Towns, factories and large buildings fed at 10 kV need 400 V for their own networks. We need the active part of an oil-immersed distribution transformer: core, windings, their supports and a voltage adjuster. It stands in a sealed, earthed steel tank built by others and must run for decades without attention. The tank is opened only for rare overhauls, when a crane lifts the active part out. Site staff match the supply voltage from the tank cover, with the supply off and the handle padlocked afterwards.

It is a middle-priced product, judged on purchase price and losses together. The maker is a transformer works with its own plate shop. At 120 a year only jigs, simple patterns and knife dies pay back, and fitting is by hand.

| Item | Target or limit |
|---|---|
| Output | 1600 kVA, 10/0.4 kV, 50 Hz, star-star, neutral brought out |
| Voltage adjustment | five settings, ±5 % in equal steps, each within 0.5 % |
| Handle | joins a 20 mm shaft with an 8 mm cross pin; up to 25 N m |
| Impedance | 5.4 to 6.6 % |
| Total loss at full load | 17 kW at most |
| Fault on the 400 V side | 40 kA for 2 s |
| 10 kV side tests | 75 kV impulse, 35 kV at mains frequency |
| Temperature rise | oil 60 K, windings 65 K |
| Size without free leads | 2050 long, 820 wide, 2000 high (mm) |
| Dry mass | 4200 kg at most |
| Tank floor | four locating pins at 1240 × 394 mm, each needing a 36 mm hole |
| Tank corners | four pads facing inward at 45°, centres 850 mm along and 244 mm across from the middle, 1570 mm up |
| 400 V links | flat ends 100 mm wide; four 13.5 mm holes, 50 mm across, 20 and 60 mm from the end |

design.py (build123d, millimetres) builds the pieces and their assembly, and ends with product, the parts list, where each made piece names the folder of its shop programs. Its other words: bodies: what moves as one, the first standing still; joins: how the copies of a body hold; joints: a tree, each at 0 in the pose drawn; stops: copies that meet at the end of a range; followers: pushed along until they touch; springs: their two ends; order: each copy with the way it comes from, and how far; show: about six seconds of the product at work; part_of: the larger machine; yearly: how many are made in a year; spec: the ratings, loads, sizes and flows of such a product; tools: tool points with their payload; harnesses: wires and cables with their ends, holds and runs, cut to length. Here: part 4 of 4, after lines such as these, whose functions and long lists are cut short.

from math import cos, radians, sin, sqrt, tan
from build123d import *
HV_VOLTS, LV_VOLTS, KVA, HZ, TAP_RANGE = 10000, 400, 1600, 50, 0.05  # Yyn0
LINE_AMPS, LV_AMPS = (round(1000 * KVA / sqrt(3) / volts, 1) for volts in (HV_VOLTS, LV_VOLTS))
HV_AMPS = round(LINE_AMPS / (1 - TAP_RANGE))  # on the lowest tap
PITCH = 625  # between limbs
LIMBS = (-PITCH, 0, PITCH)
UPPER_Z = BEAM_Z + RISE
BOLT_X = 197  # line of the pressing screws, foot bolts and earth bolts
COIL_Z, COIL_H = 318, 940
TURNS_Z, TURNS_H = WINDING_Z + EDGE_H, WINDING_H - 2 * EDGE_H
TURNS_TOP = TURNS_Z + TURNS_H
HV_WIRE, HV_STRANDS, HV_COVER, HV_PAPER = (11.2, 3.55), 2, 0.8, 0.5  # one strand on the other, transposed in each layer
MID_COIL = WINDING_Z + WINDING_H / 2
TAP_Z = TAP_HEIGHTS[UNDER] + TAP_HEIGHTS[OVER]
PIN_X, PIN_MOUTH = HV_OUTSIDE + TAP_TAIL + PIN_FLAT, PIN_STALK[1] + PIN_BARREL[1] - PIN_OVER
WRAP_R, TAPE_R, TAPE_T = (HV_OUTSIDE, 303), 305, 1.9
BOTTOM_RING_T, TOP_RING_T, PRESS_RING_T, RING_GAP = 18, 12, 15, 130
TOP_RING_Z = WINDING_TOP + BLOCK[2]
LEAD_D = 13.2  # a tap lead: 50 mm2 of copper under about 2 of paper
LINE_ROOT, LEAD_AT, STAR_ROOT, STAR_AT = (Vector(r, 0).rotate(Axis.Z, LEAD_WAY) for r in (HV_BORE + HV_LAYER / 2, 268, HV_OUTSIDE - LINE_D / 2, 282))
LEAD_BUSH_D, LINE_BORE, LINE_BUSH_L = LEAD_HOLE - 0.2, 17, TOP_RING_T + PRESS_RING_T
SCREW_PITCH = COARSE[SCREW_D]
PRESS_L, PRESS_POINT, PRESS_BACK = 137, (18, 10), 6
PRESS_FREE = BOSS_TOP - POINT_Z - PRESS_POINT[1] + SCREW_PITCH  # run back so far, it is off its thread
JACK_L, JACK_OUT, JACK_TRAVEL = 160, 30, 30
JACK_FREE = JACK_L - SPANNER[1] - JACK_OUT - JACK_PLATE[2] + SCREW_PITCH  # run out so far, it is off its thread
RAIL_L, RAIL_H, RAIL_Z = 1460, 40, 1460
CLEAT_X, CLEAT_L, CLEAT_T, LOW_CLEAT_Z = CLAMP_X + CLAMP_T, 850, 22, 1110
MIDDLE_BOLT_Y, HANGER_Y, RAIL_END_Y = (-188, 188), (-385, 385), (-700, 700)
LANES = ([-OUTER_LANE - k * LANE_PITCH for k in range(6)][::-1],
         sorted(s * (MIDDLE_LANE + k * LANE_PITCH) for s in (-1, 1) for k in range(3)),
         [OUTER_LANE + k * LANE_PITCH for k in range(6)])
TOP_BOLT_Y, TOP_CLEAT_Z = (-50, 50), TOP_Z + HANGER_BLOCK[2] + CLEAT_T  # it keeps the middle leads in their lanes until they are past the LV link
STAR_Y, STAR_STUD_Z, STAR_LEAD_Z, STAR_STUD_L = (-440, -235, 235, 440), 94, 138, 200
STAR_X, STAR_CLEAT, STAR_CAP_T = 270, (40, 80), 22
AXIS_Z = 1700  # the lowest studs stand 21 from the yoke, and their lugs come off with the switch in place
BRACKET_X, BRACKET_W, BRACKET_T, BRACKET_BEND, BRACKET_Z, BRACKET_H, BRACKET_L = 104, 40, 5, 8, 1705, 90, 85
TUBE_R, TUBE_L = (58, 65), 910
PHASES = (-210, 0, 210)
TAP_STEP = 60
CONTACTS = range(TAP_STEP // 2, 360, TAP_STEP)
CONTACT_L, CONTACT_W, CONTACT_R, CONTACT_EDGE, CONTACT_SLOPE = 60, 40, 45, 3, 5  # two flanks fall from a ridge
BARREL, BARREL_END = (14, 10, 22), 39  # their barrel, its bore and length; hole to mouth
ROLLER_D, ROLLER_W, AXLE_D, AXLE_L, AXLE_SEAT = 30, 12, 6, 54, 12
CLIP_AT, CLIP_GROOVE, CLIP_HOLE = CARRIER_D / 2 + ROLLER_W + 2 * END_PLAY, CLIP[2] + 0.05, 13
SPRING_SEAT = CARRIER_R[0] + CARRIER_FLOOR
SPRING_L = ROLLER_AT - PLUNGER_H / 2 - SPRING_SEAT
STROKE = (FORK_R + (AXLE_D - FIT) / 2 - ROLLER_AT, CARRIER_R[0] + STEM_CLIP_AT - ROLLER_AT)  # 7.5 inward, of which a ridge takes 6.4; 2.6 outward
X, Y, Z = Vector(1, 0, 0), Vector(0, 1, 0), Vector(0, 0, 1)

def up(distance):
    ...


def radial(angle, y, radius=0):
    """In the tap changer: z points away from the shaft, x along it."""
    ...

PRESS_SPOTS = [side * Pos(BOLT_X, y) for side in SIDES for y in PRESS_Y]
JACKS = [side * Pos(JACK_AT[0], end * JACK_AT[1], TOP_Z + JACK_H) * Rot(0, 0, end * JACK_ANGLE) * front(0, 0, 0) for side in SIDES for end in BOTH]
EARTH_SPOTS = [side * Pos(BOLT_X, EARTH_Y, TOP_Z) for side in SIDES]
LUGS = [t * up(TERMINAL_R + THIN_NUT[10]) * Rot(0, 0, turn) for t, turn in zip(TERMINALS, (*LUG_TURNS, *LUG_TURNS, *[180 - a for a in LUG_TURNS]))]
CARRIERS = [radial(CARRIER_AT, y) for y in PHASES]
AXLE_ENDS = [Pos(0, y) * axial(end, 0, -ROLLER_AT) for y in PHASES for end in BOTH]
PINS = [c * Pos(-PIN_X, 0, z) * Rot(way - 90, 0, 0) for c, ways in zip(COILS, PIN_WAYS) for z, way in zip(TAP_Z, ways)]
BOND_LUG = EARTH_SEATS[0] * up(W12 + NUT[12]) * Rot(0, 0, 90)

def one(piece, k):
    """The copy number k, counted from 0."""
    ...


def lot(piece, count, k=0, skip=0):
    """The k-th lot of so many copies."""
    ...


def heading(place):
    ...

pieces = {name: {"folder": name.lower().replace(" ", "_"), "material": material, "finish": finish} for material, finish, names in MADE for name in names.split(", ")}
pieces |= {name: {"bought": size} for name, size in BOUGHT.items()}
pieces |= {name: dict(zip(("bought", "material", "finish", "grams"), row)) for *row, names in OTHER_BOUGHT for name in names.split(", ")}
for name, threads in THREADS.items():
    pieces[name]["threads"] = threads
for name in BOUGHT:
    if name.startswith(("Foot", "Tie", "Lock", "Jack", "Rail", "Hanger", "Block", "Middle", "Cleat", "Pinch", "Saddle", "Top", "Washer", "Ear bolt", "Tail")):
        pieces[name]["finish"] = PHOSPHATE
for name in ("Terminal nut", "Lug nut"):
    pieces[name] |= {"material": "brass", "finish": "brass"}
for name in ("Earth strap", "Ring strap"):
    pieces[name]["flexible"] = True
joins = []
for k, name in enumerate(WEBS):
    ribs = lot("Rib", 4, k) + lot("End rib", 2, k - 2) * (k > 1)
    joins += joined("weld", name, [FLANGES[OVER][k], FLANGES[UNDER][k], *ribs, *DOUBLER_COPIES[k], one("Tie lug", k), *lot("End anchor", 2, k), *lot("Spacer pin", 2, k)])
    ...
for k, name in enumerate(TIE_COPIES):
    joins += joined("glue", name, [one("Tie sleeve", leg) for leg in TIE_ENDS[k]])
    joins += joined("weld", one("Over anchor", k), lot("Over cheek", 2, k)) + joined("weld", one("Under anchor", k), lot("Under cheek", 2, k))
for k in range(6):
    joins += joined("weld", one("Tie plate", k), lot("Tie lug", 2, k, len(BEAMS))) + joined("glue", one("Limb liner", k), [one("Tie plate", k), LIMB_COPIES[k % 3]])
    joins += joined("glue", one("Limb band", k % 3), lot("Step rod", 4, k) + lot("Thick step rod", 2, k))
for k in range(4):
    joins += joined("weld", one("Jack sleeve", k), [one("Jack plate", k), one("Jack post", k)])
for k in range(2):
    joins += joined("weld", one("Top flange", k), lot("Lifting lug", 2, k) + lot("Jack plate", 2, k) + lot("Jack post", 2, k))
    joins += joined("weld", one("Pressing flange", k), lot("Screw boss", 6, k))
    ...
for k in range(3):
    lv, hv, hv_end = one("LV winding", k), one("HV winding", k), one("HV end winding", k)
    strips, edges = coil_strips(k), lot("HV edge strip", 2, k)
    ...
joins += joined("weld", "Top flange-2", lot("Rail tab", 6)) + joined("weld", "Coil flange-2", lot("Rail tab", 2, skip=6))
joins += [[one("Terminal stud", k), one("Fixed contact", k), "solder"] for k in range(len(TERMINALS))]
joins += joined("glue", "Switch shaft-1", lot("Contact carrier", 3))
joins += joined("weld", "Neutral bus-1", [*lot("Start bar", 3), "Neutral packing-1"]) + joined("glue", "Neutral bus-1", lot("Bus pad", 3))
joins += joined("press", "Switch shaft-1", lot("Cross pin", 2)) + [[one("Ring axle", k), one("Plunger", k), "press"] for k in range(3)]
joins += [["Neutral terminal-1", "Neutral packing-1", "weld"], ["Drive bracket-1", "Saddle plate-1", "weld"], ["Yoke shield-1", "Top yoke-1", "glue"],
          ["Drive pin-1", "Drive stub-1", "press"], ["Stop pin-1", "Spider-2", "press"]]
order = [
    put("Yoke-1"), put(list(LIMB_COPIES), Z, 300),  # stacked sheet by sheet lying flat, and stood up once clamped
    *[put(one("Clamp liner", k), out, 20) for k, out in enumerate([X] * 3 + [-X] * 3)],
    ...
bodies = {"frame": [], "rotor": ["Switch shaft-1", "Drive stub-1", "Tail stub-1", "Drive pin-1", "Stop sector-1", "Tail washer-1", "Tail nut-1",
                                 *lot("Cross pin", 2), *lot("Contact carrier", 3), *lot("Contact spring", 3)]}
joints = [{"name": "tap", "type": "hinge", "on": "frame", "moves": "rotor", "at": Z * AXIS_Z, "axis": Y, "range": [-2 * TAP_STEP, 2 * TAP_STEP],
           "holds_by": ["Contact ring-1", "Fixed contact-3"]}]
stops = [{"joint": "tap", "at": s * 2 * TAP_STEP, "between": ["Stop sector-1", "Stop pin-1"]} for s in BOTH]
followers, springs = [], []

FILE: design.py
for k, phase in enumerate("ABC"):
    body, name = f"bridge {phase}", f"contact {phase}"
    seat, head = [(CARRIERS[k] * up(r)).position for r in (SPRING_SEAT, SPRING_SEAT + SPRING_L)]
    bodies[body] = [one("Plunger", k), one("Ring axle", k), *lot("Axle clip", 2, k), one("Stem clip", k)]
    joints.append({"name": name, "type": "slide", "on": "rotor", "moves": body, "at": head, "axis": -X, "range": STROKE})
    for i, ring in enumerate(lot("Contact ring", 2, k), 1):
        bodies[f"ring {phase}{i}"] = [ring]
        joints.append({"name": f"roll {phase}{i}", "type": "hinge", "on": body, "moves": f"ring {phase}{i}", "at": (AXLE_ENDS[2 * k + i - 1] * up(CLIP_AT - ROLLER_W / 2)).position, "axis": Y})
    stops += [{"joint": name, "at": end, "between": [one(piece, k), one("Contact carrier", k)]} for end, piece in zip(STROKE, ("Ring axle", "Stem clip"))]
    followers.append({"joint": name, "between": [one("Contact ring", 2 * k), *lot("Fixed contact", len(CONTACTS), k)], "toward": 1})
    springs.append({"copy": one("Contact spring", k), "from": ["rotor", seat], "to": [body, head]})


def turned(travel):
    """The degrees that an M24 thread takes for it."""
    return 360 * travel / SCREW_PITCH


def screwed(name, body, place, travel):
    return {"name": name, "type": "screw", "on": "frame", "moves": body, "at": place.position, "axis": heading(place),
            "pitch": SCREW_PITCH, "range": [0, turned(travel)], "comes_out": True}


# A lock nut is slackened before its screw is set, and run down again afterwards; here it moves with the screw
SCREWS_OUT = {}
for k, jack in enumerate(JACKS):
    name, body = f"jack {k + 1}", f"jack screw {k + 1}"
    bodies[body] = [one("Jack screw", k), one("Jack nut", k)]
    joints.append(screwed(name, body, jack, JACK_FREE))
    stops.append({"joint": name, "at": 0, "between": [one("Jack nut", k), one("Jack washer", k)]})
    SCREWS_OUT[name] = turned(JACK_TRAVEL)
# As the paper shrinks, a pressing screw follows it by up to 6; the coil is drawn rigid, so its range starts on the disc
for k, spot in enumerate(PRESS_SPOTS):
    name, body = f"press {k + 1}", f"pressing screw {k + 1}"
    bodies[body] = [one("Pressing screw", k), one("Lock nut", k)]
    joints.append(screwed(name, body, spot * up(UPPER_Z), PRESS_FREE))
    stops.append({"joint": name, "at": 0, "between": [one("Pressing screw", k), one("Thrust disc", k)]})
    SCREWS_OUT[name] = turned(PRESS_BACK)


def on_tap(k):
    """So many places from the middle tap; the rings roll there over the contacts."""
    roll = round(-k * TAP_STEP * CONTACT_R / (ROLLER_D / 2))
    return {"tap": k * TAP_STEP} | {joint["name"]: roll for joint in joints if joint["name"].startswith("roll")}


# ---- Leads. Supply: 10 kV, 92.4 A (97 A on the lowest tap) from the cover's bushings to the three line leads.
# Each phase runs line lead, HV winding, tap lead, contact, rings, next contact, tap lead, HV end winding, star lead.
# The substation's breaker protects it, and the earthed tank guards it; taps are changed only when it is isolated.
# The 400 V, 2309 A output leaves by the three line bars and the neutral terminal.
# Line and star leads have no joint in the coil: they are the two ends of the winding, both strands left long and lapped with crepe paper.
# A tap lead is paper-covered copper strand. Its lug is crimped on at the bench; its other end is crimped cold into its transition pin.
# Cotton tape ties the rising leads of a phase to each other; it is left off
# Earth runs core, strap, rear upper beam, frame, earth bolt, tank bond; each tie joins it by its bonding bush, each pressing ring by its strap.
CREPE, STRANDS = "brown crepe paper spiral", f"{round(HV_STRANDS * HV_WIRE[0] * HV_WIRE[1])} mm2 aluminium"
LINE_WAYS = (((0, 0, 15), (0, -35, 48), (0, -85, 103)),  # from the mouth of the bush, not yet on their bushings
             ((0, 0, 42), (20, -88, 29)),
             ((0, 0, 20), (0, 15, 163), (15, 60, 268)))
LINE_KNEE, STAR_POINT_Y = 22, -55  # the bend under each line bush; where the three star leads are TIG-welded together
# Contacts 2, 4 and 6 tap the turns above the break, and 3, 5 and 7 those below it: 2-3 leaves 315 turns, 6-7 leaves 285.
TAP_OUTLET = (3, 2, 4, 1, 5, 0)  # of each contact's lead, from below
TAP_LANE = ((2, 3, 1, 4, 0, 5), (5, 1, 3, 2, 0, 4), TAP_OUTLET)
# Where each contact's lead runs from its lug, counted from the middle of its phase
TAP_WAYS = (((70, 84, 41), (19, 84, 75), (-37, 84, 70), (-85, 84, 12)),
            ((-75, 0, 78), (-130, 0, 55)),
            ((-108, 0, -14), (-150, 0, -26)),
            ((-72, 84, -42), (-150, 84, -46)),
            ((-75, 0, -79), (-130, 0, -72)),
            ((70, 84, -41), (19, 84, -75), (-52, 84, -68), (-110, 66, -73)))
# The same for the middle phase, on to the top cleat
MIDDLE_WAYS = (((70, 84, 41), (19, 84, 75), (-37, 84, 70), (-85, 84, 12), (-110, 84, -8), (-152, 140, -23)),
               ((-95, 0, 80), (-135, -110, 35), (-150, -120, -30)),
               ((-106, 0, -24), (-148, 100, -30)),
               ((-72, -84, -42), (-145, -100, -30)),
               ((-95, 0, -79), (-128, -95, -79), (-148, -140, -30)),
               ((70, 84, -41), (19, 84, -75), (-52, 84, -68), (-100, 84, -64), (-152, 120, -35)))
MIDDLE_KNEE, MIDDLE_CLIMB = 28, 55  # so far past its pin a middle lead turns up, and over this height it comes in to its lane
TAP_RISE = (1670, 1700, 1660, 1635, 1610, 1600)  # where each lead turns toward the tube
TAPED = {0: (140, 3), 5: (264, 2)}  # the leads of the front contacts are taped to the tube: at what angle, and after which of those points
# Free lengths from hold to hold, for an outer and for the middle phase
TAP_LENGTHS = (((137, 383, 350, 532, 176), (137, 435, 350, 534), (132, 279, 350, 455), (132, 551, 350, 447), (132, 163, 350, 453), (132, 655, 350, 462, 118)),
               ((310, 350, 326, 190, 176), (299, 350, 326, 278), (164, 350, 326, 179), (376, 350, 326, 165), (130, 350, 326, 260), (479, 350, 326, 206, 118)))
LINE_LENGTHS = ((87, 149), (87, 121), (87, 292))
STAR_LENGTHS = ((367, 205, 180), (335,), (465, 205, 290))
BOND_WAY, BOND_LENGTH = ((0, 120, 9), (-30, 220, 7), (-30, 330, 7)), 296  # from the earth bolt


def dressed(stations, lengths, **more):
    """A run that is bent by hand; a free length follows each end or hold but the last."""
    lengths = list(lengths)
    return {"via": [item for s in stations for item in ([s, lengths.pop(0)] if isinstance(s, str) and lengths else [s])], "dressed": True} | more


def lug_end(place, lug, stud, d):
    """Where a lead leaves the barrel of its lug."""
    mouth = Plane(place * Pos(BARREL_END, 0, BARREL[0] / 2))
    return {"on": stud, "drawn": lug, "by": f"ring M{d}", "at": mouth.origin, "out": mouth.x_dir}


def pin_end(k):
    """Where a tap lead leaves the barrel of its transition pin; the crepe paper over tail and pin is left off"""
    phase, outlet = divmod(k, len(TAP_Z))
    winding = one("HV winding" if TAP_Z[outlet] > MID_COIL else "HV end winding", phase)
    return {"on": winding, "drawn": one("Transition pin", k), "by": "crimp", "at": (PINS[k] * up(PIN_MOUTH)).position, "out": heading(PINS[k])}


def winding_end(copy, root, toward):
    """Where the strands bend out of the first or the last turn."""
    return {"on": copy, "by": "lead", "at": root, "out": (toward - root).normalized(), "after": copy}


def paper_lead(net, start, end, size):
    return [net, f"{start}.1", f"{end}.1", f"{size} paper-covered", HV_AMPS]


def tap_lead(phase, k):
    n, lane, z = phase * len(CONTACTS) + k, LANES[phase][TAP_LANE[phase][k]], TAP_Z[TAP_OUTLET[k]]
    toward = 1 if lane > LIMBS[phase] else -1
    pin, lug = pin_end(phase * len(TAP_Z) + TAP_OUTLET[k]), lug_end(LUGS[n], one("Cable lug", n), one("Terminal stud", n), 10)
    holds = {"low": {"by": "Lead cleat-3", "at": (-CLEAT_X, lane, LOW_CLEAT_Z), "along": Z},
             "high": {"by": "Clamp rail-1", "at": (-CLEAT_X, lane, RAIL_Z), "along": Z}}
    if phase == 1:
        holds["top"] = {"by": "Top cleat-1", "at": (-BOLT_X, lane, TOP_CLEAT_Z), "along": X}
        knee = pin["at"] + pin["out"] * MIDDLE_KNEE
        low = [knee, (-CLEAT_X, lane, knee.Z + MIDDLE_CLIMB)]
        high, near = [(-CLEAT_X, lane, TOP_CLEAT_Z), "top"], [Vector(p) + Z * AXIS_Z for p in MIDDLE_WAYS[k][::-1]]
    else:
        holds["side"] = {"by": one("Tap cleat", phase), "at": (-CLEAT_X, HANGER_Y[phase // 2], z), "along": Y * toward}
        near = [Vector(dx, PHASES[phase] + lug["out"].Y * dy, AXIS_Z + dz) for dx, dy, dz in TAP_WAYS[k][::-1]]
        knee = Vector(-CLEAT_X, lane, TAP_RISE[k])
        low, high = ["side", (-CLEAT_X, lane, z)], [knee - Z * 35, knee + (near[0] - knee).normalized() * 40]
    if k in TAPED:
        angle, points = TAPED[k]
        spot = radial(angle, near[-1].Y, TUBE_R[1] + LEAD_D / 2 + 2)
        holds["tube"] = {"by": "tape", "on": "Switch tube-1", "at": spot.position, "along": Plane(spot).y_dir}
        near.insert(-points, "tube")
    return {"name": f"Tap {'ABC'[phase]}{k + 2}", "after": "Lead cleat-3", "ends": {"coil": pin, "lug": lug | {"after": lug["drawn"]}}, "holds": holds,
            "runs": [dressed(["coil", *low, "low", "high", *high, *near, "lug"], TAP_LENGTHS[phase == 1][k], cover=CREPE)],
            "wires": [paper_lead(f"{'ABC'[phase]}{k + 2}", "coil", "lug", "50 mm2 brown")]}


def line_lead(phase):
    """From the top of the first layer outward between two end blocks, and up through the rings; a bimetal lug later takes it to its bushing."""
    foot = LEAD_AT + Vector(0, LIMBS[phase], TOP_RING_Z)
    root, knee = LINE_ROOT + Vector(0, LIMBS[phase], TURNS_TOP), foot - Z * LINE_KNEE
    *way, tip = [foot + Z * LINE_BUSH_L + Vector(p) for p in LINE_WAYS[phase]]
    return {"name": f"Line {'ABC'[phase]}",
            "ends": {"coil": winding_end(one("HV winding", phase), root, knee),
                     "bushing": {"by": "open", "at": tip, "out": (way[-1] - tip).normalized(), "fitted_in_place": True}},
            "holds": {"bush": {"by": one("Line bush", phase), "at": foot + Z * LINE_BUSH_L / 2, "along": Z}},
            "runs": [dressed(["coil", knee, "bush", *way, "bushing"], LINE_LENGTHS[phase], cover="white crepe paper spiral")],
            "wires": [paper_lead("ABC"[phase], "coil", "bushing", f"{STRANDS} white")]}


def star_lead():
    """From the foot of each fifth layer down through the notch in the bottom ring, and along the front beam."""
    notch = STAR_AT + Z * (COIL_Z - BOTTOM_RING_T)
    ends = {"xyz"[k]: winding_end(one("HV end winding", k), STAR_ROOT + Vector(0, y, TURNS_Z), notch + Y * y) for k, y in enumerate(LIMBS)}
    ends["star"] = {"by": "splice", "at": (STAR_X, STAR_POINT_Y, STAR_LEAD_Z), "along": Y, "fitted_in_place": True}
    holds = {f"c{k + 1}": {"by": one("Star cleat", k), "at": (STAR_X, y, STAR_LEAD_Z), "along": Y} for k, y in enumerate(STAR_Y)}
    drops = [[notch + Y * y, (STAR_X, y + notch.Y, STAR_LEAD_Z)] for y in LIMBS]
    runs = [["x", *drops[0], "c1", "c2", "star"], ["y", *drops[1], "star"], ["z", *drops[2], "c4", "c3", "star"]]
    return {"name": "Star", "after": "Star cleat-1", "ends": ends, "holds": holds, "runs": [dressed(*run, cover=CREPE) for run in zip(runs, STAR_LENGTHS)],
            "wires": [paper_lead("star point", name, "star", f"{STRANDS} brown") for name in "xyz"]}

def tank_bond():
    """Earths the frame; it lies on the front beam until the active part is in its tank."""
    *way, tip = [EARTH_SPOTS[0].position + Vector(p) for p in BOND_WAY]
    return {"name": "Tank bond", "after": "Earth lug-1",
            "ends": {"frame": lug_end(BOND_LUG, "Earth lug-1", "Earth bolt-1", 12), "tank": {"by": "open", "at": tip, "out": -Y}},
            "runs": [dressed(["frame", *way, "tank"], [BOND_LENGTH], cover="white sleeve")],
            "wires": [["PE", "frame.1", "tank.1", "50 mm2 green-yellow"]]}


harnesses = [*[tap_lead(phase, k) for phase in range(3) for k in range(len(CONTACTS))], *[line_lead(phase) for phase in range(3)], star_lead(), tank_bond()]

product = {
    "name": "Active part of an oil-immersed distribution transformer, 1600 kVA, 10/0.4 kV",
    "yearly": 120,
    "part_of": "oil-immersed hermetic distribution transformer",
    "pieces": pieces, "bodies": bodies, "joins": joins, "joints": joints, "stops": stops, "followers": followers, "springs": springs, "order": order,
    "harnesses": harnesses,
    "show": [{"move": on_tap(1), "seconds": 0.7}, {"move": on_tap(2), "seconds": 0.7}, {"move": on_tap(-2), "seconds": 2},
             {"move": on_tap(0) | SCREWS_OUT, "seconds": 1.6}, {"move": dict.fromkeys(SCREWS_OUT, 0), "seconds": 1.5}],
    "spec": {"volts": HV_VOLTS, "amps": LINE_AMPS, "hz": HZ, "ka": 40, "bil_kv": 75, "watts_lost": 15000, "cooling": "ONAN", "ip": "IP00",  # ka: on the 400 V side
             "grams": 3700000,  # an estimate for this rating, without tank and oil
             "size": [None, 2 * (PITCH + TAPE_R), BRACKET_Z + BRACKET_H],
             "mates": [*[[bar, "bar end 100"] for bar in (*lot("Line bar", 3), "Neutral terminal-1")],
                       ["Earth bolt-1", "stud M12"], ["Terminal stud-2", "stud M10"], ["Cable lug-2", "lug M10"]],
             # All four jacks are run back, and a crane lifts it by all four lugs; one of each is named
             "swap": {"pull": Z, "grip": "Lifting lug-1", "release": "jack 1", "live": False, "tools": True},
             "loads": [{"joint": "tap", "newton_metres": 25}, {"joint": "press 1", "newton_metres": 50},
                       *[{"on": lug, "newtons": 9800, "way": Z} for lug in lot("Lifting lug", 4)]]},
}
